**Background**

A warehouse operator moves pallets between floor places and racks through three shifts. Drivers are scarce, so it wants a driverless forklift: a battery truck that finds its way, takes a pallet from floor or rack and sets it down elsewhere. Staff must also be able to walk it by hand to the repair bay.

**Goals**

- Carry 1,500 kg at 500 mm from the fork face.
- Serve the floor and rack beams up to 2,700 mm. Pallets are 1,000 deep and 1,200 wide, boarded underneath, so no part of the truck may stand under or beside one being set down.
- Tip the load back by at least 3 degrees for travel.
- Travel at 1.3 m/s; lift the rated load at 0.1 m/s.
- Run 6 hours on a charge. One person exchanges the battery from the side, without a crane.

**Constraints**

- 200 trucks a year; build cost up to 45,000 euros.
- No wider than 1,200 mm; no longer than 3,000 mm in its travel position.
- Doorways are 2,700 mm high.
- The goods lift takes an empty truck of 2,200 kg.
- Dry concrete indoors, 5 to 40 °C. With the rated load at full height and furthest forward, the truck must not tip on a 4% slope.
- The site's chargers are 48 V.
- Fork arms are the site's hook-on type, ISO 2328 class 2A.
- The site's navigation reflectors are 500 mm tall, centred 2,400 mm above the floor.
- People walk in the same aisles: ISO 3691-4 applies.

**Design reasoning**

## What a boarded pallet does to the layout

Boards under the pallet rule out legs that run beneath it, and neighbouring pallets rule out legs beside it. The whole load must stand ahead of the front wheels. With the fork face 158 mm ahead of the load axle, the load centre lies at 658 mm and tips the truck with 1,500 × 0.658 = 987 kg m. This sizes the tail.

In travel this overhang is a nuisance: forks fixed there make the truck 3,261 mm long, over the limit. So the forks must draw back.

| Choice | Alternative | Why it loses |
|---|---|---|
| Whole mast rolls 550 mm between two low legs | Scissor links behind the forks | Folded links about 150 mm deep would add 1,500 × 0.15 = 225 kg m of tipping moment |
| Two-stage mast | One fixed stage | The carriage's upper rollers reach 3,420 mm; such a mast can't pass the door |
| Forks tilt on their carriage | Mast tilts | 4° over 3 m moves the load by about 210 mm |
| Two lift cylinders outboard of the rails | One in the middle | It would stand on the line of the reach cylinder |
| One steered drive wheel at the tail | Two driven front wheels | Two motors, gearboxes and brakes to pay for |

Drawn in, the load centre is only 108 mm ahead of the axle and the truck is 2,711 mm long.

## Ballast that also works

The 2,200 kg limit leaves little for dead weight. The frame's tail is a steel slab 180 mm high, the bulkhead is 50 mm thick, and the 200 kg battery sits just ahead of it. Three counterweights and fourteen small ballast plates supply the rest, on four M16 rods. I estimate that the truck tips at full height on about 7%; this needs a tilt test.

## One channel and one roller

Legs, outer mast and inner mast use the same rolled channel, 120 × 45 × 15. Twelve identical rollers on identical stubs run in it. This keeps stock and fixtures few, which the cost target asks for.

- Rails: the load bends the mast with 14.7 kN × 0.728 m = 10.7 kN m. Two rails have 155,000 mm³ of section modulus: 69 MPa.
- Carriage rollers, 318 mm apart: the load alone, hung from the chains, gives 14.7 × 0.746 / 0.318 / 2 = 17 kN each. The front reach rollers see about 20 kN with the mast's weight. Each is rated 70 kN static.
- Bronze plugs in the stubs take side thrust and are shimmed to 0.3 mm from the web.

## Lifting through doubled chains

Two leaf chains double the 1,500 mm stroke. The cylinders therefore carry twice the load and fork carriage, plus the inner mast. With estimated masses of 219 and 166 kg, that is (2 × 1,719 + 166) × 9.81 = 35.4 kN. Two 45 mm bores need 111 bar; the lift relief opens at 135.

The top beam carries 16.9 kN from each sheave to a cylinder 188 mm further out: 3.2 kN m. At 174 × 40 mm it sees 68 MPa.

## Reach and tilt

The 50/30 reach cylinder pulls 12 kN at 95 bar. Pushing at 160 bar it gives 31 kN over 1,255 mm between pins. A 30 mm rod buckles at about 52 kN; a 25 mm rod would buckle at 25.

For tilt, the load's moment about the pivot is 14.7 × 0.616 = 9.1 kN m, and about 9.6 with the forks. On a lever of 254 mm this is 38 kN; the 70 mm bore gives 50 kN at 130 bar. Each of the two lugs behind the cylinder sees 19 kN × 32 mm over a foot of 15 × 52 mm: 90 MPa at every rated lift. Fatigue governs there, so the lugs are bevelled on both faces and welded through. Their life over three shifts isn't shown: it must be worked out, and the lugs thickened outwards if it falls short, as the cylinder and the mast's ties leave no room for longer feet.

## Wheels, traction and steering

With the load centred, a load wheel carries at most half of truck and load, 16.7 kN. The stub axle's 40 mm seat lies 37 mm from the wheel's middle: 98 MPa. The outer bearing takes 10.6 kN against 24 static.

The 3 kW motor gives 10.2 N m × 21.4 × 0.92 = 200 N m, or 1.6 kN at the floor. Rolling at 2% needs 3,400 × 9.81 × 0.02 = 0.67 kN.

Turning the wheel on the spot, at the gearbox's limit of 1,500 kg and a friction of 0.7, takes 0.7 × 14,700 × 0.020 = 206 N m. The servo gives 1.6 × 50 × 88/18 × 0.85 = 332 N m. Gearbox and wheel hang on a crossed roller bearing; the traction motor stands still above them, so its heavy leads don't twist.

## Eyes, stops and lines

The reflectors set the lidar's height: its window spans 2,355 to 2,411 mm, on a post above the control box. Two scanners watch tail and flanks, and two under the front lid look over the legs. A slack-cord bumper and three stop buttons back them up.

The load wheels hide a strip straight ahead of them from these four, and people walk there. So two more scanners stand on shelves at the leg ends and look out 76 mm above the floor; their cables run aft inside the legs. At that height the tyre's near edge lies 19 mm ahead of the scanner's axis and 60 mm beside it. At the tyre's far side, 130 mm out, the line of sight is 19 × 130 / 60 = 41 mm ahead. That leaves 22 mm in front of the tyre unseen, too little for a leg.

Three hoses and a cable hang in a loop to the mast. The two tilt hoses and a sensor cable climb the right rail and cross a pulley between the chain sheaves. A sprung slider keeps them taut as the chains wear.

## Making 200 a year

| Pieces | Material | Process |
|---|---|---|
| Tail, bulkhead, counterweights | S235 | Flame-cut slab, drilled |
| Frame and carriage plates up to 25 mm thick | S355, some S235 | Laser-cut, welded; pin holes reamed afterwards |
| Top beam, chain beam, anchor bar, 40 mm thick | S355 | Flame-cut, drilled; the chain beam's step milled |
| Rails, leg tracks | S450J2, listed as S355 | Sawn from rolled channel, drilled |
| Hook bars | S355 | Sawn flat, lips milled |
| Ring gear, pinion | 42CrMo4 | Turned, hobbed, teeth hardened |
| Pins | 42CrMo4 | Turned; the 25 mm ones hardened and ground |
| Rear cover, cap | ABS | Vacuum formed, routed |
| Control box | DC01 | Laser-cut, bent, welded |
| Hose pulley | Acetal | Turned |

Castings would need patterns, and moulded covers a large steel tool; 200 a year pays for neither. Forming over a raised tool asks for draft, so the cover's sides close in by 3° towards the rear. Forks, cylinders, power pack, gearbox, motors, bearings, battery and sensors are bought.

## Putting it together and getting back in

The frame is welded and painted, then gets wheels, counterweights and the drive unit from above. The reach carriage rolls into the legs from the front; fork carriage and inner mast slide in from the top. Hydraulics, tower, tiller and covers follow, then the leg scanners, which would bar the reach carriage's way, and the battery last.

The battery rolls out to the left on six rollers once its plug, gate and one keeper are off. With the covers away, four screws free the plate that carries the tiller, and brake and motors lift out under the standing tower.

## Check against the brief

| Target | Verdict |
|---|---|
| 1,500 kg at 500 mm | Static sums only: rails 69 MPa against a yield of 355, lift 111 bar of 135. Flange bending under the rollers and fatigue at the stub axle's step and the tilt cylinder's lugs are still to be worked out; to be tested with a proof load |
| Floor and beam at 2,700 mm | Met: fork tops travel from 80 to 3,080 |
| Nothing under or beside the pallet | Met, mast out: 21 mm from the leg scanners' shelves to the pallet |
| Tip back 3° | Met: 4° |
| 1.3 m/s; 0.1 m/s lift | Designed for 1.5 and 0.12; to be tested. The safety relay holds the truck to 0.3 m/s with the mast out, the forks above 500 mm or the view ahead hidden |
| 6 hours | To be tested: 13.4 kWh allows 2.2 kW on average |
| Battery exchange | Sideways on rollers, no crane; effort to be tested |
| Width, length | Met: 1,005 of 1,200 and 2,711 of 3,000 mm, or about 2,740 with the forks tipped back |
| Doorway | Met: 2,427 of 2,700 mm over the lidar, with the forks at travel height |
| 2,200 kg | Estimated 1,900; to be weighed |
| 4% slope | Estimated 7%; to be tested |
| 48 V, class 2A forks | Met: 48 V battery, hook bars 407 mm overall. Ask the buyer whether the chargers suit lithium |
| Reflectors | Met with the mast low: the window lies within their 2,150 to 2,650 mm |
| 5 to 40 °C | To be tested; two filter fans cool the control box |
| Hand driving | Met by the tiller: wheel ±90°, 1 m/s |
| ISO 3691-4 | To be tested; by the sum above, the leg scanners see the strips ahead of the load wheels |
| 45,000 euros | Not costed, quotes needed before release; shared channel and rollers, cut plate and formed covers serve it |

Weak spots, open unless answered here:

- With the forks down, the lower hook bar would hit the legs if the mast drew in. Only the control interlock prevents it: the mast draws in only with the forks above 370 mm. Its performance level must be worked out.
- With the forks down, the same bar hangs about 15 mm above the leg scanners. As the chains wear, only the control, which reads the fork carriage's own height, stops it there. The carriage needs a fixed stop.
- Reached out and loaded, the drive wheel keeps an estimated 340 kg, so at a friction of 0.5 its grip is only a little above the rated pull. Nose down on 4% at full height it keeps about 340 × 3/7 = 146 kg and grips 0.7 kN, but the slope pulls 1.3: it needs more ballast or braked load wheels.
- The tiller swings only ±65°, to clear the tower; the wheel still turns its full 90°.
- A raised mast hides some reflectors ahead. The site's reflector map must show that enough remain.

design.py (build123d, millimetres) builds the pieces and their assembly, and ends with product, the parts list, where each made piece names the folder of its shop programs. Its other words: bodies: what moves as one, the first standing still; joins: how the copies of a body hold; joints: a tree, each at 0 in the pose drawn; stops: copies that meet at the end of a range; loops: pins that close a linkage; couples: gears, screws, belts and cables; rolls: how it runs on the floor; springs: their two ends; cables: drawn only; order: each copy with the way it comes from, and how far; show: about six seconds of the product at work; along: threaded on before the wire is fixed; carries: the load of its use; yearly: how many are made in a year; spec: the ratings, loads, sizes and flows of such a product; drives: what moves each axis; tools: tool points with their payload; unit: two parts of one bought reducer or screw. Part 1 of 5:

FILE: design.py
"""Driverless reach stacker, 1,500 kg at 500 mm. +x toward the fork tips, origin on the floor under the load axle."""
import functools
import math

from build123d import *


UP, DOWN, FORE, AFT, LEFT, RIGHT = (0, 0, 1), (0, 0, -1), (1, 0, 0), (-1, 0, 0), (0, 1, 0), (0, -1, 0)
SIDES = (-1, 1)  # right, left
CUT = Mode.SUBTRACT
EDGE_BREAK = 0.5  # ground on the cut edges of large pieces that a hand meets; small pieces are tumbled

# ---- Frame
HALF = 410  # half the body's width
SKIRT_LOW, SKIRT_TOP = 35, 215
TAIL_X, TAIL_BOW, TAIL_CORNER = -1650, 710, 65
TAIL_WALL, TAIL_BACK = 75, 100
BALLAST_T, COUNTER_PLATES, BALLAST_PLATES = 50, 3, 7  # with the tail they balance the rated load, reached out at full height, on a 7% slope
BALLAST_FRONT, BALLAST_Y, BALLAST_GAP, SWING_R = -1400, 220, 9, 156  # the gap is taken from the cover's outside; the gearbox swings inside SWING_R
BALLAST_RODS, ROD_SUNK, ROD_L = ((-1462, 297), (-1428, 358)), 24, 550
BULK_X, BAY_X = -1250, -1200  # faces of the bulkhead
PILLAR_X, SILL_Z, SIDE_T = -1300, 345, 10
WALL_X, NOSE_X, LID_X = -935, -920, -774  # faces of the front wall, and the front of the hydraulic bay
FLOOR_Z, FLOOR_T = 260, 15
BED_ROLLERS, BED_PITCH, BED_ROLLER_D, BED_AXLE_D, BED_AXLE_Z, BED_W, BED_L = 6, 140, 26, 10, 15, 228, 790  # the battery rolls out to the left
BATTERY_X, BATTERY_Z = (BAY_X + WALL_X) / 2, FLOOR_Z + FLOOR_T + BED_AXLE_Z + BED_ROLLER_D / 2
KEEPER_X, KEEPER_Z, KEEPER_T, KEEPER_PAD, KEEPER_HEEL = -1225, 706, 8, 47, 50  # from its main screw to its buffer, and to its second screw
GATE_Z, GATE_L, GATE_PAD_Z = 240, 250, 327
DECK_Z, DECK_TOP = 805, 820
DECK_SEAM = 220  # inside it the top plate lifts off with the tiller, outside it the tower stands on the frame
FOOT_X, FOOT_Y, FOOT_D, FOOT_H = -1390, 372, 56, 15  # these feet catch the tail if it leans on a castor
CHEEK_Y, CHEEK_T, CHEEK_TOP, CHEEK_NOSE = 338, 15, 797, 737
VENT, VENT_HEIGHTS = (66, 16), (295, 400)
LID_T, LID_LOW, LID_HALF, WING_LOW = 2, 300, CHEEK_Y + 3, 714
HAND_HOLD, HAND_HOLD_Z = (110, 28), 689
HOSE_X, HOSE_PITCH, MAST_CABLE_AT, GLAND_D = -863, 30, (-885, -CHEEK_Y, 500), 16
PACK_AXIS, PUMP_PORT, FILLER_Y = 72, 40, -225  # the power unit's axis and its port, from the front wall
VALVE_Y, VALVE_Z, VALVE_W, VALVE_H, VALVE_T = -70, 660, 92, 184, 68  # upright, 189 from the elbows, which leaves 100 of hose between the crimped ends
PORT_M, PORT_ROWS, UNION_L, HOSE_END_L = 14, (24, 54), 56, 38  # two rows of ports, from the front wall
LID_SLOPE = math.degrees(math.atan2(CHEEK_TOP - CHEEK_NOSE, LID_X - NOSE_X))
LID_WAY = (35, 75, 0)  # on the slope: the battery leads go in here, by a notch that is open to the rear
TAIL_WAY_D, TAIL_WAY_Z, TAIL_WAYS = 14, 190, (-26.5, 26.5, 24)  # for the scanners' and the bumper's cables: angles about the bow's centre
LID_GROMMET, TRAY_GROMMET, SPOT_GROMMET = 42, 35, 11  # their holes
CABLE_WAY = (260, 215, 80)  # y, z and diameter of the bulkhead's openings
LEG_LOW, LEG_TOP, LEG_TIP, LEG_W = 30, 180, 55, 50
SIDE_LOW = LEG_TOP - 0.25  # the side plates stand on the leg tubes' round corners
RAIL_W, RAIL_H, RAIL_T = 120, 45, 15  # one channel for legs and mast
TRACK_Y, TRACK_Z = HALF - LEG_W, LEG_TOP - RAIL_W / 2
GUARD_R, GUARD_T, GUARD_W = 138, 6, 90
COVER_T, COVER_X, COVER_DRAFT, COVER_BOW, COVER_CORNER, COVER_TOE_R = 3, -1302, 3, 610, 100, 25
COVER_ROWS = ((217, -1645), (725, -1575))  # height, rear end
CAP_ROWS = ((717, -2, -0.5), (744, 3, 1), (771, 8, 3), (795, 18, 6), (811, 34, 12), (820, 56, 22), (823, 80, 36))  # height, drawn in at the rear and at the sides
HOOP_X, HOOP_END, HOOP_LOW, HOOP_H, HOOP_T = -1620, -1415, 60, 55, 3
CORD_Z, CORDS = 88, ((-13, -50), (0, 0), (13, 50))  # each cord holds a bumper switch on: the switch's angle on the bow, the knot's on the hoop
CHARGE_X, CHARGE_Z = -1082, 292
CHARGE_WAY_Z, CHARGE_WAY_PITCH, DOCKING_WAY_Z, SADDLE_X = 247, 30, 236, -1133  # their leads cross under the battery
STRIP = (160, 22, 31)  # charge contacts: length, width, distance from the middle
SCANNER_X, SCANNER_Y, SHELF_Z, SHELF_T = -1575, 450, 200, 8  # outboard of the rear corners: each looks over the hoop, along its flank and behind the tail
FRONT_SCANNER = (-770, 200, 236)  # under the lid: they look over the legs, at the gap behind the mast, and ahead
LEG_SCANNER = (LEG_TIP + 41, 368, LEG_LOW + SHELF_T)  # upright at the leg ends, under the lowered hook bar: they look at the strips ahead of the load wheels

# ---- Wheels and drive unit
WHEEL_D, WHEEL_W, HUB_D, BAND_D = 250, 80, 165, 175
AXLE_Z, WHEEL_Y = WHEEL_D / 2, 418  # WHEEL_Y: the load wheel's inner face
HUB_W, HUB_SEAT, CAP_T = 72, 3, 8
WHEEL_BEARING, BEARING_SPACER = (40, 90, 23), 17  # 6308
BEARING_SEAT = 40.01  # 40 k5, for these and for the mast's rollers
BEARING_SPAN = 2 * WHEEL_BEARING[2] + BEARING_SPACER
STEER_X = -1410
CASTOR_X, CASTOR_Y, CASTOR_Z, CASTOR_D, CASTOR_TRAIL = -1345, 250, 150, 90, 25
BRACKET_Y, BRACKET_T = 180, 25
MODULE, RING_TEETH, PINION_TEETH, GEAR_W, GEAR_SEAT, BACKLASH = 3, 88, 18, 28, 3, 0.15
GEAR_Z, RING_BORE, PINION_BORE, PINION_W = 318, 190, 20, 28
SLEW_BORE, SLEW_D, SLEW_W, SLEW_INNER_PCD, SLEW_OUTER_PCD = 115, 240, 28, 139, 217
SPACER_T, PLATE_T = 4, 20
SLEW_Z = GEAR_Z + GEAR_W - GEAR_SEAT
PLATE_Z = SLEW_Z + SLEW_W + SPACER_T
MOTOR_Z, MOTOR_H, MOTOR_PILOT, BRAKE_H = PLATE_Z + PLATE_T, 240, 95, 55
PINION_ANGLE, SERVO_PILOT, SERVO_PCD, SERVO_FLANGE, SERVO_FLANGE_T = 45, 65, 100, 86, 10  # the pinion passes the pilot's bore
GEAR_CENTRES = MODULE * (RING_TEETH + PINION_TEETH) / 2
PINION_X, PINION_Y = STEER_X + GEAR_CENTRES * math.cos(math.radians(PINION_ANGLE)), GEAR_CENTRES * math.sin(math.radians(PINION_ANGLE))
LAYSHAFT_Y, HELICAL, BEVEL = 79, 62 / 17, 41 / 7  # inside the gearbox

# ---- Reach carriage and mast
REACH, STROKE, RAISED = 550, 1500, 640  # RAISED: how far the inner mast stands up
ROLLER = (40, 89.4, 26)
STUB_SHOULDER, STUB_SPIGOT = 5, 20
PLUG_D, PLUG_SUNK, PLUG_PROUD, PLUG_FLOOR, SHIM_T = 25, 10, 3.7, 3.2, 2  # 1 to 4 of shims set each plug 0.3 off its web, and take up its wear
MAST_X, MAST_Y = -70, 290  # middle of the rails, and the outer rail's back
INNER_Y, CARRIAGE_Y = MAST_Y - 50, MAST_Y - 100
MAST_REAR, MAST_FRONT = MAST_X - RAIL_W / 2, MAST_X + RAIL_W / 2
BASE_Z, BASE_TOP, BEAM_TOP, BEAM_T, BEAM_REAR, BEAM_FRONT = 30, 45, 195, 20, -605, 15
REACH_ROLLERS = (-550, -35)
FOOT_TOP, SUPPORT_TOP, SUPPORT_REAR, SUPPORT_Y, SUPPORT_T = 215, 750, -166, 380, 6
OUTER_TOP, INNER_LOW, INNER_TOP, HEAD_T = 1965, 55 + RAISED, 1970 + RAISED, 40
INNER_ROLLERS, INNER_TIES = (102 + RAISED, 420 + RAISED), (150 + RAISED, 1505 + RAISED)
RAM_X, RAM_D, RAM_BORE, RAM_ROD, RAM_TOP, RAM_SPIGOT = -98, 56, 45, 35, 1905, 20
RAM_Y = MAST_Y + RAM_D / 2
STRAP_Z, STRAP_H, STRAP_T = 1608, 60, 3
SHEAVE_X, SHEAVE_Z, SHEAVE_R, CHAIN_Y, PULLEY_Y, PULLEY_W = -150, INNER_TOP - 80, 62, 130, -98, 56
ANCHOR_Z, ANCHOR_T, CHAIN_BEAM_T, NUT_H = 1710, 40, 40, 14.8
ANCHOR_THREAD, ANCHOR_SHANK, HOSE_LANE = 35, 62, 17  # take-up for the chains, and the pitch of the lines over the pulley
HOSE_LANES = [PULLEY_Y + PULLEY_W / 2 + k * HOSE_LANE for k in (-1, 0, 1)]  # two tilt hoses and the sensor cable
GRIP_L, GRIP_W, GRIP_H, GRIP_SCREWS, GRIP_TAB_T, RAIL_GRIPS = 72, 20, 20, 60, 12, (950, 1300)
TAKE_UP_T, TAKE_UP_H, TAKE_UP_RISE, GUIDE_D, GUIDE_L, GUIDE_PITCH = 25, 60, 35, 10, 100, 24  # the lines' fixed end rises as the chains wear, by 2% at most
COIL_WIRE, COIL_D, COIL_TURNS, COIL_FREE, COIL_POCKET = 1.6, 16, 16, 105, 40  # two springs keep the lines taut with 84 N, and 182 at the end of the rise
COIL_FITTED, TAKE_UP_Z = TAKE_UP_RISE + COIL_POCKET, ANCHOR_Z - TAKE_UP_RISE - TAKE_UP_H / 2
TIE_T, TIE_Z, TAB_W, TAB_T = 12, SUPPORT_TOP - 90, 30, 8
SPLITTER_AT = (SUPPORT_REAR - TIE_T - TAB_W / 2, -60)  # clear of the lid when the mast is drawn in
PIN_D, PIN_GRIP, LUG_T, LUG_H, LUG_R, EYE_W = 25, 62, 15, 32, 26, 30
WELD_BEVEL = 6  # pin lugs and tilt posts are bevelled on both faces, to be welded through
END_PLAY = 0.5  # of pins across welded lugs
BUSH_D = 28
LUG_Y = EYE_W / 2 + 1 + LUG_T / 2
REACH_PIN_X, ROD_PIN_X, REACH_Z = -1225, 30, BASE_TOP + LUG_H
BUFFER_H, STOP_W, DRUM_X, CROSS_Z = 15, 25, -490, 112
REACH_WIRE_Z, HEIGHT_WIRE, RAM_FOOT, CROSS_HOSE_Z = CROSS_Z + 60, (-55, -85), 70, 262
FEED_PORT, FOOT_HALF, FOOT_SCREW_Z = (45, 7), 58, 256  # the port, from the cylinder's axis, lies behind a window in the mast support
HOSE_SLOT, HOSE_SLOT_Y = (196, 34), 331

# ---- Fork carriage: ISO 2328 class II A
FORK_Z, FORK_T, FORK_W, FORK_L, FORK_Y = 40 + 2 * RAISED, 40, 122, 1070, 250
EURO_Y = 190  # the forks' setting for the 800 end of an EN 13698-1 pallet
BAR_X, BAR_T, BAR_H, BAR_HALF, LIP_T, LIP_H = 78, 40, 80, 382, 16, 13
NOTCHES, NOTCH_W, NOTCH_H = (-FORK_Y, -EURO_Y, -FORK_Y / 2, 0, FORK_Y / 2, EURO_Y, FORK_Y), 16, 10
FORK_TIP, CELL_POCKET, CELL_Z, FORK_GROOVE, FORK_COVER_T = 26, (52, 17, 16), FORK_T - 13, (6, 7.5), 2.5
CELL_X = FORK_T + FORK_L - CELL_POCKET[0] + 20
BARS_LOW = FORK_Z + 76
BARS_TOP, FACE_X = BARS_LOW + 407, BAR_X + BAR_T
SENSOR_X, PALLET_SENSOR_X = BAR_X + 16, BAR_X + 11
CARRIAGE_ROLLERS, CARRIAGE_REAR, CARRIAGE_TIE_H = (FORK_Z + 62, FORK_Z + 380), -125, 70
PIVOT_X, PIVOT_Z, ROLLER_PLATE_T = 42, FORK_Z + 442, 20
TILT_REAR, TILT_FRONT, TILT_Z = -95, 88, BARS_LOW + BAR_H + LUG_H
TILT_VALVE_X, TILT_PORTS_Y, BRACKET_GRIP_Z = 15, (-94, -64), FORK_Z + 260  # the tilt cylinder's ports look aft, under the carriage's hose grip
REST_LOW, REST_SHEET, REST_TOP, REST_W, REST_T = FORK_Z + 85, FORK_Z + 650, FORK_Z + 950, 48, 10

# ---- Tower
UPRIGHT_Y, UPRIGHT_T, UPRIGHT_FRONT, SOLE_T, PAD_T = 370, 20, -1218, 12, 10
DUCT_X, DUCT_Y, DUCT_TOP, WAY_D = -1270, 342, 1100, 28
BOX_REAR, BOX_FRONT, BOX_HALF, BOX_LOW, BOX_TOP, BOX_BEVEL, BOX_T, TRAY_T = -1228, -912, 375, 1305, 1688, 45, 3, 4
BOX_X, TRAY_TOP, BOX_WAY_X, BOX_WAY_Y = (BOX_REAR + BOX_FRONT) / 2, BOX_LOW + TRAY_T, -1170, 330
DOOR_X, DOOR_Z, DOOR_W, DOOR_H, DOOR_T = -1058, 1481, 245, 268, 2
FAN_X, FAN_Z, STOP_Z, BUTTON_HOLE = -1030, 1508, 1396, 22.3
POST_X, POST_W, SLEEVE_W, POST_FLANGE, POST_TOP, SLEEVE_LOW, SLEEVE_TOP = -1152, 70, 80, 8, 2060, 1955, 2195
LIDAR_X, LIDAR_W, CRADLE_Z, CRADLE_T, CHEEK_THIN = -1132, 106, 2223, 8, 4
CRADLE_HALF, HOOD_PLAY = LIDAR_W / 2 + 0.4, 0.7  # room for the coat and for the bends' scatter
POST_WALL, POST_R, SPOT_Z, SPOT_DIP = 4, 8, 2155, 40
LAMP_AT, AERIAL_AT = (-1088, 200), (-1190, -150)
BOARD_L, BOARD_W, BOARD_HOLES, BOARD_AT, DIN_X = 140, 100, (130, 90), (-1140, 150), -985
BOARD_T, BOARD_R = 1.6, 3
BOARD_PLUGS = {"supply": (45, -40), "CAN": (-45, -40), "valves": (30, 40), "stack light": (-20, 40), "spot lamp": (-45, 40)}

# ---- Tiller
TILLER_X, TILLER_Z, TILLER_LEAN, TILLER_FOLD, TILLER_L, TILLER_TAIL = -1390, 912, 12, 73, 300, 52
TILLER_SWIVEL = 65  # turns the wheel by 90; at the stops the hand loops stay 28 off the tower
BOSS_LOW, BOSS_TOP, BOSS_D, BUSH_FLANGE = 770, 830, 60, 3.5
YOKE_Z, YOKE_T, YOKE_GAP, ARM_W, ARM_T, TILLER_PIN = BOSS_TOP + BUSH_FLANGE, 6, 52, 50, 3, 10
STEM_BORE, SENSOR_H = 10, 22  # the tiller's cable runs through the stem and its angle sensor
SENSOR_RECESS, ROTOR_D, TIP_D, TIP_FLAT = 9, 28, 18, 8  # the stem's tip drives the sensor's rotor by a flat
YOKE_TOP, SWIVEL_STOP_R, SWIVEL_STOP_D = YOKE_Z + 10, 50, 16


# ---------------------------------------------------------------- places
def facing(at, z, x=None):
    """A place at a point, with its z axis along a direction."""
    return Location(Plane(origin=at, z_dir=z, x_dir=x))


def grid(along_x, along_y, z=0):
    return [Pos(a * along_x / 2, b * along_y / 2, z) for a in (SIDES if along_x else (0,)) for b in (SIDES if along_y else (0,))]


def circle_of(count, diameter, z=0, start=0):
    return [Rot(0, 0, start + k * 360 / count) * Pos(diameter / 2, 0, z) for k in range(count)]


def on(hosts, spots):
    """The same spots on every copy of a piece."""
    return [host * spot for host in PLACES[hosts] for spot in spots]


def both(x, y, z):
    return [Pos(x, s * y, z) for s in SIDES]


def outward(x, y, z):
    return [facing((x, s * y, z), (0, s, 0), FORE) for s in SIDES]


def on_bulkhead(y, z):
    return [facing((BULK_X, y, z), AFT, RIGHT)]


def on_front_wall(y, z):
    return [facing((NOSE_X, y, z), FORE, LEFT)]


def on_bow(angle, z, sunk=0):
    return Pos(TAIL_X + TAIL_BOW, 0, z) * Rot(0, 0, angle) * facing((sunk - TAIL_BOW, 0, 0), AFT, RIGHT)


def valve_port(s, z, row):
    """In the valve block's right or left face."""
    return facing((NOSE_X + PORT_ROWS[row], VALVE_Y + s * VALVE_W / 2, z), (0, s, 0), (-s, 0, 0))


def at_point(place, x=0, y=0, z=0):
    return tuple((place * Pos(x, y, z)).position)


FLIP, HERE = Rot(180, 0, 0), [Location()]
STEER = Pos(STEER_X, 0, 0)
COUNTER_TOP = SKIRT_TOP + COUNTER_PLATES * BALLAST_T
BALLAST_TOP = COUNTER_TOP + BALLAST_PLATES * BALLAST_T
CHARGE_WAYS = [facing((CHARGE_X + k * CHARGE_WAY_PITCH, -HALF, CHARGE_WAY_Z), RIGHT) for k in (-1, 0, 1)]  # plus, minus and the docking sensor's cable
KNOTS = [Pos(HOOP_X, 0, CORD_Z) * Rot(0, 0, angle) * facing((-HALF - HOOP_T, 0, 0), AFT) for _, angle in CORDS]
ARM = Pos(TILLER_X, 0, TILLER_Z) * Rot(0, -TILLER_LEAN, 0)
SLOPE = Pos(NOSE_X, 0, CHEEK_TOP) * Rot(0, LID_SLOPE, 0) * Pos(0, 0, LID_T)  # the lid's upper face
STOP_OFFSET = ARM_W / 2 + TILLER_PIN / 2  # the arm's tail meets one pin when upright, another when folded
SPRING_FOOT = at_point(ARM, -STOP_OFFSET, 0, -42)
SPRING_HEAD = at_point(ARM, -2, 0, 220)
FOLD_STOP = at_point(ARM * Rot(0, -TILLER_FOLD, 0), STOP_OFFSET, 0, -42)
SPRING_WAY = tuple((Vector(SPRING_HEAD) - Vector(SPRING_FOOT)).normalized())
SPRING_L = math.dist(SPRING_HEAD, SPRING_FOOT)
BODY_PIN_GRIP, ARM_PIN_GRIP = YOKE_GAP + 2 * YOKE_T + END_PLAY, ARM_W + END_PLAY
SHAFT_GRIP = 2 * CHAIN_Y + PIN_GRIP
UNIONS = {"lift": valve_port(-1, 645, 0), "tilt back": valve_port(-1, 723, 0), "tilt forward": valve_port(-1, 723, 1), "tank": valve_port(-1, 605, 1),
          "reach out": valve_port(1, 655, 1), "reach in": valve_port(1, 690, 1), "pump": Pos(NOSE_X + PUMP_PORT, 5, 498)}

PLACES = {  # of every copy of every piece
    # frame
    "Tail": [Pos(0, 0, SKIRT_LOW)],
    "Bulkhead": [Pos(BULK_X, 0, 0)],
    "Castor seat": [spot * turn for spot, turn in zip(both(CASTOR_X, CASTOR_Y, CASTOR_Z + 10), (Location(), FLIP))],
    "Drive bracket": both(0, BRACKET_Y + BRACKET_T / 2, 0),
    "Reach lug": both(0, LUG_Y, 0),
    "Leg tube": both(0, HALF - LEG_W / 2, (LEG_LOW + LEG_TOP) / 2),
    "Leg track": [facing((0, s * TRACK_Y, TRACK_Z), FORE, (0, 0, s)) for s in SIDES],
    "Stub axle": outward(0, TRACK_Y, AXLE_Z),
    "Guard cheek": both(0, HALF - 5, AXLE_Z),
    "Wheel guard": both(0, HALF + GUARD_W / 2, AXLE_Z),
    "Side plate": both(0, HALF - SIDE_T / 2, 0)[:1],
    "Open side plate": both(0, HALF - SIDE_T / 2, 0)[1:],
    "Battery floor": [Pos(0, 0, FLOOR_Z)],
    "Front wall": [Pos(WALL_X, 0, 0)],
    "Hose cheek": both(0, CHEEK_Y - CHEEK_T / 2, 0)[:1],
    "Plain cheek": both(0, CHEEK_Y - CHEEK_T / 2, 0)[1:],
    "Cover tab": [Pos(COVER_X, s * (HALF - COVER_T), 0) * Rot(0, 0, s * COVER_DRAFT) * Pos(0, -s * 3, 0) for s in SIDES],
    "Scanner shelf": [Pos(0, 0, SHELF_Z + SHELF_T / 2) * turn for turn in (FLIP, Location())],
    "Front shelf": [Pos(0, 0, FRONT_SCANNER[2] + SHELF_T / 2) * turn for turn in (FLIP, Location())],
    "Leg shelf": both(*LEG_SCANNER[:2], LEG_LOW + SHELF_T / 2),
    "Counterweight": [Pos(0, 0, SKIRT_TOP + k * BALLAST_T) for k in range(COUNTER_PLATES)],
    "Ballast plate": [Pos(0, 0, COUNTER_TOP + (k + 0.5) * BALLAST_T) * turn for k in range(BALLAST_PLATES) for turn in (FLIP, Location())],
    "Ballast rod": [spot for x, y in BALLAST_RODS for spot in both(x, y, SKIRT_TOP)],
    "Battery keeper": outward(KEEPER_X, HALF, KEEPER_Z),
    "Battery gate": outward(BATTERY_X, HALF, GATE_Z)[1:],
    "Roller bed": [Pos(BATTERY_X, 0, FLOOR_Z + FLOOR_T)],
    "Upright seat": [Pos(0, 0, (DECK_Z + DECK_TOP) / 2) * turn for turn in (FLIP, Location())],
    "Stability foot": both(FOOT_X, FOOT_Y, SKIRT_LOW),
    "Top plate": [Pos(0, 0, DECK_Z)],
    "Rear cover": HERE, "Rear cap": HERE, "Front lid": HERE,
    "Lid wing": both(0, LID_HALF - LID_T / 2, 0),
    "Hoop": [Pos(HOOP_X, 0, HOOP_LOW)],
    "Hoop clamp": outward(HOOP_END - 52, HALF + HOOP_T, HOOP_LOW + HOOP_H / 2),
    # wheels
    "Wheel hub": outward(0, WHEEL_Y, AXLE_Z),
    "Castor plate": both(CASTOR_X, CASTOR_Y, CASTOR_Z),
    # drive unit
    "Drive plate": [STEER * Pos(0, 0, PLATE_Z)],
    "Slewing spacer": [STEER * Pos(0, 0, PLATE_Z - SPACER_T)],
    "Slewing inner ring": [STEER * Pos(0, 0, SLEW_Z)],
    "Ring gear": [STEER * Pos(0, 0, GEAR_Z)],
    "Gearbox case": [STEER],
    "Drive wheel": [facing((STEER_X, 0, AXLE_Z), RIGHT, FORE)],
    "Traction stator": [STEER * Pos(0, 0, MOTOR_Z)],
    "Brake body": [STEER * Pos(0, 0, MOTOR_Z + MOTOR_H)],
    "Motor encoder": [STEER * Pos(0, 0, MOTOR_Z + MOTOR_H + BRAKE_H)],
    "Steering gearmotor": [Pos(PINION_X, PINION_Y, MOTOR_Z)],
    "Steering pinion": [Pos(PINION_X, PINION_Y, GEAR_Z - 1) * Rot(0, 0, 15)],
    # reach carriage and outer mast
    "Base plate": [Pos(0, 0, BASE_Z)],
    "Side beam": both(0, MAST_Y + BEAM_T / 2, 0),
    "Cross member": [Pos(DRUM_X, 0, CROSS_Z)],
    "Outer rail": [Pos(MAST_X, s * MAST_Y, BASE_TOP) * Rot(0, 0, 90 + 90 * s) for s in SIDES],
    "Foot plate": [Pos(0, 0, (BEAM_TOP + FOOT_TOP) / 2) * turn for turn in (FLIP, Location())],
    "Mast support": [Pos(0, 0, (FOOT_TOP + SUPPORT_TOP) / 2) * FLIP],
    "Plain mast support": [Pos(0, 0, (FOOT_TOP + SUPPORT_TOP) / 2)],
    "Lower tie": [Pos(SUPPORT_REAR - TIE_T, 0, TIE_Z)],
    "Splitter tab": [facing((*SPLITTER_AT, TIE_Z - TAB_T), UP, RIGHT)],
    "Tie cheek": both(0, MAST_Y - 7.5, 0),
    "Anchor bar": [Pos(0, 0, ANCHOR_Z)],
    "Pin lug": [Pos(x, s * LUG_Y, z) for x, z in ((ROD_PIN_X, REACH_Z), (TILT_REAR, TILT_Z)) for s in SIDES],
    "Grip tab": [facing((MAST_REAR, -MAST_Y, z), AFT, LEFT) for z in RAIL_GRIPS],
    "Take-up block": [Pos(SHEAVE_X - SHEAVE_R + (GRIP_H + TAKE_UP_T) / 2, HOSE_LANES[1], ANCHOR_Z - TAKE_UP_RISE)],
    "Hose grip": [facing((MAST_REAR - GRIP_TAB_T, -MAST_Y, z), AFT, LEFT) for z in RAIL_GRIPS]
    + [facing((SHEAVE_X + k * SHEAVE_R + GRIP_H / 2, HOSE_LANES[1], z), AFT, LEFT) for k, z in ((-1, TAKE_UP_Z), (1, BRACKET_GRIP_Z))],
    "Roller stub": [spot for x in REACH_ROLLERS for spot in outward(x, MAST_Y + BEAM_T, TRACK_Z)]
    + [spot for y, heights in ((INNER_Y, INNER_ROLLERS), (CARRIAGE_Y, CARRIAGE_ROLLERS)) for z in heights for spot in outward(MAST_X, y, z)],
    "Buffer stud": [facing((x, s * (MAST_Y + BEAM_T / 2), TRACK_Z), way) for x, way in ((BEAM_REAR, AFT), (BEAM_FRONT, FORE)) for s in SIDES]
    + [spot * FLIP for spot in outward(KEEPER_X + KEEPER_PAD, HALF, KEEPER_Z)] + [facing((BATTERY_X + k * 85, HALF, GATE_PAD_Z), RIGHT) for k in SIDES],
    "Reach stop": [facing((x, s * (TRACK_Y - RAIL_T), TRACK_Z), (0, -s, 0), FORE) for x in (BEAM_REAR - REACH - BUFFER_H - STOP_W / 2, BEAM_FRONT + BUFFER_H + STOP_W / 2) for s in SIDES],
    "Reach barrel": [Pos(REACH_PIN_X, 0, REACH_Z)],
    "Reach rod": [Pos(ROD_PIN_X, 0, REACH_Z)],
    "Reach encoder": [Pos(DRUM_X, 0, CROSS_Z + 20)],
    "Lift barrel": [Pos(RAM_X, s * RAM_Y, FOOT_TOP) * Rot(0, 0, 90 - 90 * s) for s in SIDES],
    "Lift rod": both(RAM_X, RAM_Y, INNER_TOP),
    "Cylinder strap": [Pos(RAM_X, s * MAST_Y, STRAP_Z + STRAP_H / 2) * turn for s, turn in zip(SIDES, (FLIP, Location()))],
    "Height encoder": [Pos(*HEIGHT_WIRE, BASE_TOP)],
    "Chain anchor": both(SHEAVE_X - SHEAVE_R, CHAIN_Y, ANCHOR_Z + ANCHOR_T) + both(SHEAVE_X + SHEAVE_R, CHAIN_Y, TILT_Z - LUG_H),
    # inner mast
    "Inner rail": [Pos(MAST_X, s * INNER_Y, INNER_LOW) * Rot(0, 0, 90 + 90 * s) for s in SIDES],
    "Top beam": [Pos(0, 0, INNER_TOP)],
    "Inner tie": [Pos(MAST_REAR - 15, 0, z + 30) for z in INNER_TIES],
    "Sheave lug": [Pos(SHEAVE_X, s * CHAIN_Y + k * LUG_Y, SHEAVE_Z) for s in SIDES for k in SIDES],
    "Sheave shaft": [facing((SHEAVE_X, -SHAFT_GRIP / 2, SHEAVE_Z), LEFT, FORE)],
    "Sheave bearing": [facing((SHEAVE_X, s * CHAIN_Y - EYE_W / 2, SHEAVE_Z), LEFT, FORE) for s in SIDES],
    "Hose pulley": [facing((SHEAVE_X, PULLEY_Y, SHEAVE_Z), LEFT, FORE)],
    # fork carriage
    "Roller plate": both(0, CARRIAGE_Y - ROLLER_PLATE_T / 2, FORK_Z),
    "Chain beam": [Pos(0, 0, TILT_Z - LUG_H - CHAIN_BEAM_T)],
    "Carriage tie": [Pos(0, 0, FORK_Z + 325)],
    "Hose bracket": [Pos(0, 0, BRACKET_GRIP_Z)],
    "Pivot bush": [facing((PIVOT_X, s * (CARRIAGE_Y - ROLLER_PLATE_T), PIVOT_Z), (0, s, 0)) for s in SIDES],
    "Pivot lug": [Pos(PIVOT_X, s * (CARRIAGE_Y - ROLLER_PLATE_T / 2) + k * (ROLLER_PLATE_T + 1), PIVOT_Z) for s in SIDES for k in SIDES],
    "Hook bar": [Pos(FACE_X - LIP_T, 0, BARS_LOW) * FLIP, Pos(FACE_X - LIP_T, 0, BARS_TOP)],
    "End post": both(BAR_X + BAR_T / 2, BAR_HALF - 10, (BARS_LOW + BARS_TOP) / 2),
    "Tilt post": both(TILT_FRONT, LUG_Y, TILT_Z),
    "Pin": [facing((x, -PIN_GRIP / 2, z), LEFT, FORE) for x, z in ((REACH_PIN_X, REACH_Z), (ROD_PIN_X, REACH_Z), (TILT_REAR, TILT_Z), (TILT_FRONT, TILT_Z))]
    + [facing((PIVOT_X, s * (CARRIAGE_Y - ROLLER_PLATE_T / 2 + PIN_GRIP / 2), PIVOT_Z), (0, -s, 0), FORE) for s in SIDES],
    "Tilt barrel": [Pos(TILT_REAR, 0, TILT_Z)],
    "Tilt rod": [Pos(TILT_FRONT, 0, TILT_Z)],
    "Fork": both(FACE_X, FORK_Y, FORK_Z),
    "Fork photocell": [facing((FACE_X + CELL_X, s * (FORK_Y - FORK_W / 2 + CELL_POCKET[1]), FORK_Z + CELL_Z), (0, -s, 0), FORE) for s in SIDES],
    "Fork cable cover": [Pos(FACE_X, s * FORK_Y + k * (FORK_W - FORK_COVER_T) / 2, FORK_Z) for s in SIDES for k in SIDES],
    "Tilt sensor": [Pos(SENSOR_X, 240, BARS_LOW + BAR_H)],
    "Pallet sensor": [Pos(PALLET_SENSOR_X, 0, BARS_LOW + LIP_H) * FLIP],
    "Splitter": [facing((*SPLITTER_AT, TIE_Z), UP, RIGHT), facing((SENSOR_X, -110, BARS_LOW + BAR_H), UP, LEFT)],
    "Backrest post": [Pos(FACE_X - REST_W / 2, s * (BAR_HALF + REST_T / 2), REST_LOW) * Rot(0, 0, 90 - 90 * s) for s in SIDES],
    "Backrest rail": [Pos(FACE_X - REST_W / 2, 0, z) for z in (REST_SHEET + REST_T / 2, REST_TOP - REST_T / 2)],
    "Backrest sheet": [Pos(FACE_X - 4, 0, (REST_SHEET + REST_TOP) / 2)],
    # tiller
    "Tiller boss": [Pos(TILLER_X, 0, BOSS_LOW)],
    "Tiller bush": [Pos(TILLER_X, 0, BOSS_TOP), Pos(TILLER_X, 0, BOSS_LOW) * FLIP],
    "Tiller stem": [Pos(TILLER_X, 0, YOKE_TOP) * FLIP],
    "Yoke floor": [Pos(TILLER_X, 0, YOKE_Z)],
    "Yoke cheek": both(TILLER_X, (YOKE_GAP + YOKE_T) / 2, YOKE_TOP),
    "Swivel stop": [Pos(TILLER_X + SWIVEL_STOP_R, 0, YOKE_TOP - 35)],
    "Tiller sensor": [Pos(TILLER_X, 0, BOSS_LOW) * FLIP],
    "Tiller arm": [ARM * Pos(ARM_W / 2, 0, 0) * Rot(0, 0, 90)],
    "Tiller head": [ARM * Pos(0, 0, TILLER_L)],
    "Yoke pin": [facing((x, -YOKE_GAP / 2 - YOKE_T, z), LEFT, FORE) for x, _, z in ((TILLER_X, 0, TILLER_Z), SPRING_FOOT, FOLD_STOP)],
    "Arm pin": [facing((SPRING_HEAD[0], -ARM_W / 2, SPRING_HEAD[2]), LEFT, FORE)],
    "Gas spring tube": [facing(SPRING_HEAD, SPRING_WAY, LEFT)],
    "Gas spring rod": [facing(SPRING_FOOT, SPRING_WAY, LEFT)],
    # tower
    "Upright": both(0, UPRIGHT_Y, 0),
    "Upright sole": [Pos(0, 0, DECK_TOP + SOLE_T / 2) * turn for turn in (FLIP, Location())],
    "Upright pad": [Pos(0, 0, BOX_LOW - PAD_T / 2) * turn for turn in (FLIP, Location())],
    "Cable duct": [Pos(DUCT_X, s * (UPRIGHT_Y - UPRIGHT_T / 2 - 35), DECK_TOP + SOLE_T) * Rot(0, 0, 90 - 90 * s) for s in SIDES],
    "Box tray": [Pos(BOX_X, 0, BOX_LOW)],
    "Box hood": [Pos(BOX_X, 0, 0)],
    "Box front": [Pos(BOX_FRONT - BOX_T, 0, 0)],
    "Box back": [Pos(BOX_REAR, 0, 0)],
    "Roof beam": [Pos(BOX_X, 0, BOX_TOP - BOX_T - 8)],
    "Box door": both(DOOR_X, BOX_HALF + DOOR_T / 2, DOOR_Z),
    "Filter fan": [facing((FAN_X, s * (BOX_HALF + DOOR_T), FAN_Z), (0, s, 0), (-s, 0, 0)) for s in SIDES],
    "Stop legend": outward(FAN_X, BOX_HALF + DOOR_T, STOP_Z),
    "Stop button body": outward(FAN_X, BOX_HALF + DOOR_T + 1, STOP_Z) + [SLOPE * Pos(90, 0, 0)],
    "Stop button nut": outward(FAN_X, BOX_HALF, STOP_Z) + [SLOPE * Pos(90, 0, -LID_T)],
    "Touch panel": [facing((BOX_REAR, -60, 1540), AFT, RIGHT)],
    "Key switch": [facing((BOX_REAR, 160, 1540), AFT, RIGHT)],
    "Reset button": [facing((BOX_REAR, 160, 1480), AFT, RIGHT)],
    "Post flange": [Pos(POST_X, 0, BOX_TOP)],
    "Post": [Pos(POST_X, 1, BOX_TOP + POST_FLANGE)],
    "Post sleeve": [Pos(POST_X, 0, SLEEVE_LOW)],
    "Post head": [Pos(LIDAR_X, 0, SLEEVE_TOP)],
    "Lidar plate": [Pos(LIDAR_X, 0, CRADLE_Z)],
    "Lidar cheek": both(LIDAR_X, CRADLE_HALF + CHEEK_THIN / 2, CRADLE_Z + CRADLE_T),
    "Lidar": [Pos(LIDAR_X, 0, CRADLE_Z + CRADLE_T)],
    "Spot lamp stirrup": [facing((POST_X - SLEEVE_W / 2, 0, SPOT_Z), AFT, RIGHT)],
    "Stack light": [Pos(*LAMP_AT, BOX_TOP)],
    "Aerial": [Pos(*AERIAL_AT, BOX_TOP)],
    "Computer": [Pos(-1075, -150, TRAY_TOP)],
    "Output board": [Pos(*BOARD_AT, TRAY_TOP + 8) * Rot(0, 0, 90)],
    "DIN rail": [Pos(DIN_X, 150, TRAY_TOP)],
    "Safety relay": [Pos(DIN_X, 85, TRAY_TOP)], "Radio": [Pos(DIN_X, 140, TRAY_TOP)], "Terminal block": [Pos(DIN_X, 205, TRAY_TOP)],
    # supply, power electrics and hydraulics
    "Battery": [Pos(BATTERY_X, 0, BATTERY_Z)],
    "Battery socket": [Pos((WALL_X + NOSE_X) / 2, -70, DECK_Z)],
    "Charge plate": [facing((CHARGE_X, -HALF, CHARGE_Z), RIGHT, FORE)],
    "Traction controller": on_bulkhead(-303, 680), "Steering controller": on_bulkhead(-303, 490), "Converter": on_bulkhead(-303, 350),
    "Pump controller": on_bulkhead(303, 680), "Main contactor": on_bulkhead(303, 395) + on_bulkhead(303, 495), "Precharge resistor": on_bulkhead(303, 315),
    "Control fuse": on_bulkhead(345, 560), "Steering fuse": on_bulkhead(268, 560), "Safety node": on_bulkhead(0, 715),
    "Fuse holder": on_front_wall(190, 740), "Charge fuse": on_front_wall(190, 690), "Charge contactor": on_front_wall(190, 612),
    "Scanner": [Pos(SCANNER_X, s * SCANNER_Y, SHELF_Z) * FLIP for s in SIDES] + [spot * FLIP for spot in both(*FRONT_SCANNER)] + both(*LEG_SCANNER),
    "Bumper switch": [on_bow(angle, 110) for angle, _ in CORDS],
    "Pump block": on_front_wall(5, 430),
    "Valve block": on_front_wall(VALVE_Y, VALVE_Z),
    "Port union": [*UNIONS.values(), *[facing((TILT_VALVE_X, y, TILT_Z), AFT, UP) for y in TILT_PORTS_Y]],
    "Port elbow": [valve_port(1, 690, 0)],
    "Pressure sensor": [valve_port(-1, 605, 0)],
    "Hose elbow": [facing((HOSE_X + k * HOSE_PITCH, -CHEEK_Y, 688), RIGHT, FORE) for k in (-1, 0, 1)],
    "Cable gland": [facing(MAST_CABLE_AT, RIGHT, FORE)],
    "Cable saddle": [spot * FLIP for spot in both(SADDLE_X, 100, FLOOR_Z)],
    "Cable plug": [on_bow(angle, TAIL_WAY_Z, 2) for angle in TAIL_WAYS] + CHARGE_WAYS[2:] + both(HOSE_X, HALF - LEG_W / 2, LEG_TOP),
    "Charge lead plug": CHARGE_WAYS[:2],
    "Bulkhead grommet": [facing((BAY_X, s * CABLE_WAY[0], CABLE_WAY[1]), FORE) for s in SIDES],
    "Spot lamp grommet": [facing((POST_X - SLEEVE_W / 2, 0, SPOT_Z - 30), AFT)],
    "Lid grommet": [SLOPE * Pos(*LID_WAY)],
    "Tray grommet": both(BOX_WAY_X, BOX_WAY_Y, TRAY_TOP),
    "Hose grommet": [facing((SUPPORT_REAR, -HOSE_SLOT_Y, (FOOT_TOP + SUPPORT_TOP) / 2), AFT, UP)],
    "Cap washer": both(-1335, 105, DECK_TOP + COVER_T),
    "Hose clamp": [facing((HOSE_X, -CHEEK_Y, 598), RIGHT, FORE)],
}
for name, host, *shift in (  # pieces that sit on another
    ("Tyre band", "Wheel hub"), ("Wheel tyre", "Wheel hub"), ("Wheel cap", "Wheel hub", HUB_W), ("Wheel locknut", "Wheel hub", HUB_SEAT + BEARING_SPAN),
    ("Inner spacer", "Wheel hub", HUB_SEAT + WHEEL_BEARING[2]), ("Outer spacer", "Inner spacer"), ("Ballast nut", "Ballast rod", BALLAST_TOP - SKIRT_TOP), ("Tiller sensor rotor", "Tiller sensor", SENSOR_RECESS),
    ("Castor fork", "Castor plate"), ("Castor wheels", "Castor plate"), ("Slewing outer ring", "Slewing inner ring"),
    ("Gearbox input", "Gearbox case"), ("Gearbox layshaft", "Gearbox case"), ("Gearbox output", "Gearbox case"),
    ("Traction rotor", "Traction stator"), ("Brake disc", "Brake body"), ("Steering shaft", "Steering pinion"), ("Pinion washer", "Steering pinion", -2),
    ("Plug shim", "Roller stub", STUB_SHOULDER + ROLLER[2] - PLUG_SUNK), ("Thrust plug", "Plug shim", SHIM_T), ("Roller inner ring", "Roller stub", STUB_SHOULDER), ("Roller outer ring", "Roller stub", STUB_SHOULDER),
    ("Battery plug", "Battery socket"), ("Buffer", "Buffer stud"), ("Sheave", "Sheave bearing"), ("Fork latch", "Fork"), ("Belly button", "Tiller head"),
    ("Stop button head", "Stop button body"), ("Stop button contacts", "Stop button body"), ("Key switch nut", "Key switch", -BOX_T), ("Reset button nut", "Reset button", -BOX_T),
    ("Lidar window", "Lidar"), ("Lidar shield", "Lidar"), ("Spot lamp", "Spot lamp stirrup"), ("Spot lamp lens", "Spot lamp stirrup"),
    ("Stack light green", "Stack light"), ("Stack light top", "Stack light"), ("Aerial nut", "Aerial", -BOX_T - 6),
    ("Docking sensor", "Charge plate"), ("Pump motor", "Pump block"), ("Oil tank", "Pump block"),
    ("Elbow nut", "Hose elbow", -CHEEK_T - 8), ("Upper anchor nut", "Chain anchor"),
):
    PLACES[name] = on(host, [Pos(0, 0, *shift)])
PLACES["Lower anchor nut"] = [spot * Pos(0, 0, -t - NUT_H) for spot, t in zip(PLACES["Chain anchor"], (ANCHOR_T, ANCHOR_T, CHAIN_BEAM_T, CHAIN_BEAM_T))]
STEM_GRIP, CLIP_PLAY = YOKE_TOP - BOSS_LOW + BUSH_FLANGE + 0.5, END_PLAY + 0.05
PLACES["Wheel bearing inner ring"] = PLACES["Wheel bearing outer ring"] = on("Wheel hub", [Pos(0, 0, HUB_SEAT + k * (WHEEL_BEARING[2] + BEARING_SPACER)) for k in (0, 1)])
PLACES["Circlip"] = on("Pin", [Pos(0, 0, PIN_GRIP + CLIP_PLAY)]) + on("Sheave shaft", [Pos(0, 0, SHAFT_GRIP + CLIP_PLAY), Pos(0, 0, SHAFT_GRIP / 2 + PULLEY_Y + PULLEY_W + CLIP_PLAY)]) + on("Tiller stem", [Pos(0, 0, STEM_GRIP + 0.05)])
PLACES["Pin clip"] = on("Yoke pin", [Pos(0, 0, BODY_PIN_GRIP)]) + on("Arm pin", [Pos(0, 0, ARM_PIN_GRIP)])
PLACES["Standoff"] = on("Output board", grid(*BOARD_HOLES, -8 - TRAY_T))
PLACES["Charge strip"] = on("Charge plate", grid(0, 2 * STRIP[2]))
BED_AXLES = [facing((-BED_W / 2, (k - (BED_ROLLERS - 1) / 2) * BED_PITCH, BED_AXLE_Z), FORE) for k in range(BED_ROLLERS)]
PLACES["Bed roller"] = on("Roller bed", [spot * Pos(0, 0, 0.5) for spot in BED_AXLES])
PLACES["Hose end"] = on("Hose elbow", [Pos(0, 0, -CHEEK_T - 10) * FLIP])
PLACES["Guide screw"] = on("Take-up block", [spot * FLIP for spot in grid(0, GUIDE_PITCH, TAKE_UP_RISE)])
PLACES["Take-up spring"] = on("Take-up block", grid(0, GUIDE_PITCH, -COIL_POCKET))

CAP, BUTTON, SUNK, HEX = "ISO4762", "ISO7380", "ISO10642", "ISO4017"
SCREWS = {  # standard, diameter, length, and where the heads bear; those that touch ABS or polycarbonate have a nylon patch (DIN 267-28), all others are set with medium threadlocker
    "Track screw": (BUTTON, 8, 60, [spot for x in (-617, -517, -211) for spot in outward(x, HALF, 158)]),
    "Wheel cap screw": (BUTTON, 8, 20, on("Wheel cap", circle_of(3, 120, CAP_T, -20))),
    "Castor screw": (HEX, 10, 25, on("Castor plate", [FLIP * spot for spot in grid(84, 84, 8)])),
    "Slewing inner screw": (SUNK, 8, 45, on("Drive plate", circle_of(12, SLEW_INNER_PCD, PLATE_T))),
    "Slewing outer screw": (CAP, 8, 60, on("Slewing outer ring", circle_of(12, SLEW_OUTER_PCD, SLEW_W - 8.6))),
    "Wheel bolt": (HEX, 12, 25, on("Drive wheel", circle_of(5, 90, -18, 90))),
    "Motor screw": (CAP, 8, 30, on("Traction stator", circle_of(4, 184, 14, 60))),
    "Brake screw": (CAP, 6, 65, on("Brake body", circle_of(3, 132, BRAKE_H, 90))),
    "Encoder screw": (CAP, 4, 10, on("Motor encoder", grid(76, 0, 3))),
    "Gearmotor screw": (CAP, 6, 25, on("Steering gearmotor", circle_of(4, SERVO_PCD, SERVO_FLANGE_T, 45))),
    "Pinion screw": (CAP, 6, 16, on("Pinion washer", [FLIP])),
    "Drive plate screw": (HEX, 12, 40, [spot for x in (-1495, -1410, -1290) for spot in both(x, BRACKET_Y + BRACKET_T / 2, MOTOR_Z)]),
    "Reach stop screw": (CAP, 8, 60, on("Reach stop", grid(0, 44, 50))),
    "Reach encoder screw": (CAP, 6, 16, on("Reach encoder", grid(0, 160, 5))),
    "Strap screw": (HEX, 8, 16, on("Cylinder strap", [facing((x, STRAP_T, 0), LEFT) for x in (-52, 52)])),
    "Cylinder foot screw": (HEX, 8, 25, outward(RAM_X, SUPPORT_Y, FOOT_SCREW_Z)),
    "Thrust screw": (CAP, 5, 16, on("Thrust plug", [Pos(0, 0, PLUG_FLOOR)])),
    "Rod bolt": (HEX, 16, 60, both(RAM_X, RAM_Y, INNER_TOP + HEAD_T)),
    "Height encoder screw": (CAP, 5, 16, on("Height encoder", grid(0, 76, 5))),
    "Photocell screw": (CAP, 3, 20, on("Fork photocell", grid(26, 0, 12))),
    "Pallet sensor screw": (CAP, 4, 12, on("Pallet sensor", grid(0, 60, 4))),
    "Tilt sensor screw": (CAP, 4, 12, on("Tilt sensor", grid(0, 60, 4))),
    "Splitter screw": (CAP, 4, 12, on("Splitter", grid(98, 0, 4))),
    "Wire screw": (CAP, 5, 10, [facing((BAY_X, 0, REACH_WIRE_Z), FORE), facing((*HEIGHT_WIRE, TILT_Z - LUG_H - CHAIN_BEAM_T), DOWN)]),
    "Backrest bolt": (HEX, 12, 25, outward(BAR_X + BAR_T / 2, BAR_HALF + REST_T, FORK_Z + 310)),
    "Backrest screw": (SUNK, 10, 30, outward(BAR_X + BAR_T / 2, BAR_HALF + REST_T, FORK_Z + 190)),  # flush, as it passes the wheel guards
    "Top plate screw": (BUTTON, 10, 35, [Pos(-1225, y, DECK_TOP) for y in (-190, -60, 60, 190)]),

    "Tiller sensor screw": (CAP, 4, 30, on("Tiller sensor", grid(0, 50, SENSOR_H))),
    "Tiller head screw": (BUTTON, 8, 20, on("Tiller head", [spot for z in (-16, -42) for spot in outward(0, ARM_W / 2, z)])),
    "Upright screw": (CAP, 10, 25, [spot for x in (-1283, -1219) for y in (298, 393) for spot in both(x, y, DECK_TOP + SOLE_T)]),
    "Tray screw": (CAP, 8, 12, [spot for x in (-1110, -970) for spot in both(x, 325, TRAY_TOP)]),
    "Hood screw": (BUTTON, 4, 8, [spot for x in (-110, 135) for spot in outward(BOX_X + x, BOX_HALF, BOX_LOW + 22)]),
    "Door screw": (BUTTON, 4, 8, [door * spot for door in outward(DOOR_X, BOX_HALF + DOOR_T, DOOR_Z) for spot in grid(DOOR_W - 18, DOOR_H - 18)]),
    "Fan screw": (BUTTON, 4, 12, on("Filter fan", grid(104, 104, 8))),
    "Touch panel screw": (BUTTON, 4, 10, on("Touch panel", grid(206, 152, 5))),
    "Post screw": (HEX, 8, 20, on("Post flange", grid(104, 104, POST_FLANGE))),
    "Sleeve screw": (BUTTON, 8, 16, [facing((POST_X, SLEEVE_W / 2, SLEEVE_LOW + z), LEFT) for z in (25, 80)]),
    "Levelling screw": (CAP, 6, 35, on("Post head", [Pos(x, y, 0) * FLIP for x, y in ((50, 0), (-72, -30), (-72, 30))])),
    "Lidar screw": (BUTTON, 5, 12, [spot for z in (40, 85) for spot in outward(LIDAR_X - 18, CRADLE_HALF + CHEEK_THIN, CRADLE_Z + z)]),  # all in the lidar's flat flanks
    "Spot lamp screw": (CAP, 6, 12, on("Spot lamp stirrup", grid(36, 0, 3))),
    "Stack light screw": (CAP, 4, 10, on("Stack light", circle_of(3, 84, 5))),
    "Computer screw": (CAP, 4, 6, on("Computer", grid(130, 246, 2))),
    "Board screw": (CAP, 3, 8, on("Output board", grid(*BOARD_HOLES, BOARD_T))),
    "DIN rail screw": (BUTTON, 4, 5, on("DIN rail", grid(0, 216, 1))),
    "Battery keeper screw": (BUTTON, 10, 35, on("Battery keeper", [Pos(0, 0, KEEPER_T)])),
    "Keeper heel screw": (BUTTON, 10, 20, on("Battery keeper", [Pos(-KEEPER_HEEL, 0, KEEPER_T)])),
    "Gate screw": (BUTTON, 10, 20, on("Battery gate", [Pos(k * 95, 0, KEEPER_T) for k in (-1, 0, 1)])),
    "Bed screw": (CAP, 6, 16, on("Roller bed", grid(160, BED_L - 26, 6))),
    "Plug screw": (CAP, 6, 55, on("Battery socket", [Pos(0, y, 43) for y in (20, 65)])),
    "Charge plate screw": (BUTTON, 6, 16, on("Charge plate", grid(184, 0, 8))),
    "Controller screw": (CAP, 6, 20, on("Traction controller", grid(130, 170, 8)) + on("Pump controller", grid(130, 170, 8)) + on("Steering controller", grid(130, 100, 8))),
    "Panel screw": (CAP, 5, 14, on("Converter", grid(140, 0, 4)) + on("Main contactor", grid(90, 0, 4)) + on("Fuse holder", grid(120, 0, 4))
                    + on("Charge contactor", grid(90, 0, 4)) + on("Control fuse", grid(64, 0, 4)) + on("Steering fuse", grid(64, 0, 4))
                    + on("Charge fuse", grid(120, 0, 4)) + on("Precharge resistor", grid(64, 0, 4))),
    "Node screw": (CAP, 5, 14, on("Safety node", [Pos(0, 49, 0) * spot for spot in grid(80, 0, 4)])),
    "Saddle screw": (CAP, 6, 40, on("Cable saddle", [Pos(-15, 0, 29)])),
    "Hose grip screw": (CAP, 5, 30, on("Hose grip", grid(GRIP_SCREWS, 0, GRIP_H))),
    "Scanner screw": (BUTTON, 5, 16, on("Scanner", [FLIP * spot for spot in grid(0, 56, SHELF_T)])),
    "Bumper switch screw": (CAP, 5, 14, on("Bumper switch", grid(0, 96, 4))),
    "Pump screw": (CAP, 10, 25, on("Pump block", grid(26, 180, 12))),
    "Pump tie screw": (CAP, 6, 70, on("Pump block", [facing((35, 0, PACK_AXIS), FORE) * spot for spot in grid(108, 108)])),
    "Valve screw": (CAP, 8, 80, on("Valve block", grid(70, 160, VALVE_T))),
    "Hose clamp screw": (HEX, 8, 50, on("Hose clamp", grid(92, 0, 38))),
    "Hoop screw": (BUTTON, 8, 20, on("Hoop clamp", [Pos(15, 0, 0) * spot for spot in grid(38, 28, 4)])),
    "Cover screw": (BUTTON, 6, 10, [tab * facing((x, s * (3 + COVER_T), z), (0, s, 0)) for s, tab in zip(SIDES, PLACES["Cover tab"]) for x, z in ((-20, 700), (-100, 427))]),
    "Cap screw": (BUTTON, 6, 16, on("Cap washer", [Pos(0, 0, 1.6)])),
    "Lid screw": (BUTTON, 6, 12, [facing((LID_X + LID_T, s * (CHEEK_Y - CHEEK_T / 2), z), FORE) for s in SIDES for z in (340, 690)]),
}
PLACES.update({name: spots for name, (*_, spots) in SCREWS.items()})
PLACES["Levelling spacer"] = on("Levelling screw", [Pos(0, 0, SLEEVE_TOP - CRADLE_Z)])
for name, screws, grip in (("Door nut", "Door screw", DOOR_T + BOX_T), ("Fan nut", "Fan screw", 8 + DOOR_T), ("Touch panel nut", "Touch panel screw", 5 + BOX_T),  # where the wall is too thin for a thread
                           ("Stack light nut", "Stack light screw", 5 + BOX_T), ("Spot lamp nut", "Spot lamp screw", 3 + POST_WALL), ("Sleeve nut", "Sleeve screw", 2 * POST_WALL)):
    PLACES[name] = on(screws, [Pos(0, 0, -grip) * FLIP])
CLINCH = {4: (5.4, 7.9, 2), 6: (8.7, 11, 4)}  # a self-clinching nut's shank, body and height
CLEARANCE = {3: 3.4, 4: 4.5, 5: 5.5, 6: 6.6, 8: 9, 10: 11, 12: 13.5, 16: 17.5}


# ---------------------------------------------------------------- features
def outline(corners, plane=Plane.XY):
    """A sketch through corners (u, v) or (u, v, radius)."""
    with BuildSketch() as sketch:
        Polygon(*[c[:2] for c in corners], align=None)
        for u, v, *radius in corners:
            if radius:
                fillet(sketch.vertices().sort_by_distance((u, v, 0))[0], radius[0])
    return plane * sketch.sketch


def folded(line, t, r, plane=Plane.XY):
    """The section of a strip t thick, bent with inside radius r (or a corner's own): its one face follows the line, and the metal lies to the left."""
    points, usual = [Vector(*p[:2]) for p in line], r
    ways = [(b - a).normalized() for a, b in zip(points, points[1:])]
    near, far = [], []
    for k, p in enumerate(points):
        a, b = ways[max(k - 1, 0)], ways[min(k, len(ways) - 1)]
        r = line[k][2] if len(line[k]) > 2 else usual
        q = p + Vector(-(a + b).Y, (a + b).X) * (t / (1 + a.dot(b)))
        radii = ((), ()) if a is b else ((r + t,), (r,)) if a.cross(b).Z > 0 else ((r,), (r + t,))
        near.append((p.X, p.Y, *radii[0]))
        far.append((q.X, q.Y, *radii[1]))
    return outline(near + far[::-1], plane)


def box_corners(u0, u1, v0, v1, *radius):
    return [(u0, v0, *radius), (u1, v0, *radius), (u1, v1, *radius), (u0, v1, *radius)]


def symmetric(half):
    """An outline from its half with v > 0."""
    return half + [(u, -v, *radius) for u, v, *radius in half[::-1]]


def side_plate(corners, t):
    extrude(outline(corners, Plane.XZ), amount=t / 2, both=True)


def flat_plate(corners, t, centred=False):
    extrude(outline(corners), amount=t / 2 if centred else t, dir=UP, both=centred)


def cross_plate(corners, t):
    extrude(outline(corners, Plane.YZ), amount=t, dir=FORE)


def break_edges(plate, across):
    """Chamfers the outline of a plate's two faces, or of a section's two ends."""
    levels = plate.faces().filter_by(across).group_by(across)
    chamfer([edge for face in levels[0] + levels[-1] for edge in face.outer_wire().edges()], EDGE_BREAK)


def turned(corners, mode=Mode.ADD, at=Location()):
    """Revolves a half section (radius, z) about z."""
    add(at * Solid.revolve(outline(corners, Plane.XZ).face(), 360, Axis.Z), mode=mode)


def block(x0, x1, y0, y1, z0, z1, mode=Mode.ADD, r=0):
    extrude(outline(box_corners(x0, x1, y0, y1, *([r] if r else [])), Plane.XY.offset(z0)), amount=z1 - z0, dir=UP, mode=mode)


def rod(d, length, at=(0, 0, 0), way=UP, mode=Mode.ADD):
    with Locations(facing(at, way)):
        Cylinder(d / 2, length, align=(Align.CENTER, Align.CENTER, Align.MIN), mode=mode)


def bore(d, *points, way=UP, length=200):
    """Through holes, centred on the points."""
    with Locations(*[facing(p, way) for p in points]):
        Cylinder(d / 2, length, mode=CUT)


def pin_hole(d, t, x=0, z=0):
    """A reamed hole through an upright plate, with a lead-in at each end."""
    r = d / 2
    turned([(0, -t / 2), (r + 0.5, -t / 2), (r, 0.5 - t / 2), (r, t / 2 - 0.5), (r + 0.5, t / 2), (0, t / 2)], CUT, facing((x, 0, z), LEFT))


def seen_from(piece, others):
    """Where the copies of another piece lie, in the coordinates of each copy of this one."""
    found = {}
    for own in PLACES[piece]:
        for other in PLACES[others]:
            spot = own.inverse() * other
            found[tuple(round(v, 2) + 0.0 for v in (*spot.position, *at_point(spot, z=1)))] = spot
    return list(found.values())


def seats(piece, others, d, depth, above=0):
    """A hole in this piece under each copy of another."""
    with Locations(*[spot * Pos(0, 0, above) for spot in seen_from(piece, others)]):
        Cylinder(d / 2, depth + above, align=(Align.CENTER, Align.CENTER, Align.MAX), mode=CUT)


def clear(piece, *screws):
    for name in screws:
        seats(piece, name, CLEARANCE[SCREWS[name][1]], SCREWS[name][2])


def tap(piece, *screws, past=None):
    """Tapped holes, drawn at the major diameter, that go on past the screws' tips."""
    for name in screws:
        _, d, length, _ = SCREWS[name]
        seats(piece, name, d, length + (past or d // 2 + 1))


def clinch(piece, *screws):
    """Holes for self-clinching nuts."""
    for name in screws:
        seats(piece, name, CLINCH[SCREWS[name][1]][0], SCREWS[name][2])


def bolted_base(piece, screws, length, width, t):
    """The flange of a bought unit."""
    block(-length / 2, length / 2, -width / 2, width / 2, 0, t, r=4)
    clear(piece, screws)


def gear_section(teeth, root_radius):
    """Involute teeth, 20 degrees; one points along +x."""
    pitch = MODULE * teeth / 2
    base, root, tip = pitch * math.cos(math.radians(20)), pitch - 1.25 * MODULE, pitch + MODULE
    involute = lambda r: math.tan(math.acos(min(base / r, 1))) - math.acos(min(base / r, 1))
    half = lambda r: (math.pi * MODULE / 2 - BACKLASH) / (2 * pitch) + involute(pitch) - involute(r)
    spot = lambda r, a: (r * math.cos(a), r * math.sin(a))
    start, step = max(base, root), 2 * math.pi / teeth
    gap = [Edge.make_three_point_arc(*[spot(root, a) for a in (half(start), step / 2, step - half(start))])]
    for centre, s in ((0, 1), (step, -1)):
        gap.append(Edge.make_three_point_arc(*[spot(r, centre + s * half(r)) for r in (start, (start + tip) / 2, tip)]))
        if start > root:
            gap.append(Edge.make_line(*[spot(r, centre + s * half(start)) for r in (root, start)]))
    gap = Wire(gap)
    gap = gap.fillet_2d(root_radius, gap.vertices().sort_by_distance((0, 0, 0))[:2])
    crest = Edge.make_three_point_arc(*[spot(tip, s * half(tip)) for s in (-1, 0, 1)])
    return Face(Wire([edge.rotate(Axis.Z, k * 360 / teeth) for k in range(teeth) for edge in (crest, *gap.edges())]))


def tail_plan(rear, bow, corner, half, front, draft=0, z=0):
    """The body's rear end seen from above: two sides, a bow and round corners."""
    side = lambda x: half - (COVER_X - x) * math.tan(math.radians(draft))
    with BuildSketch() as plan:
        Polygon(*symmetric([(front, side(front)), (rear - 10, side(rear - 10))]), align=None)
        with Locations((rear + bow, 0)):
            Circle(bow, mode=Mode.INTERSECT)
        fillet(plan.vertices().sort_by(Axis.X)[:2], corner)
    return Pos(0, 0, z) * plan.sketch


def channel(width, height, wall, z0, z1):
    extrude(outline([(-width / 2, 0), (width / 2, 0), (width / 2, height), (width / 2 - wall, height), (width / 2 - wall, wall), (wall - width / 2, wall), (wall - width / 2, height), (-width / 2, height)], Plane.XY.offset(z0)), amount=z1 - z0, dir=UP)


def hollow_section(width, height, wall, r, plane):
    with BuildSketch(plane) as section:
        RectangleRounded(width, height, r)
        RectangleRounded(width - 2 * wall, height - 2 * wall, r - wall, mode=CUT)
    return section.sketch
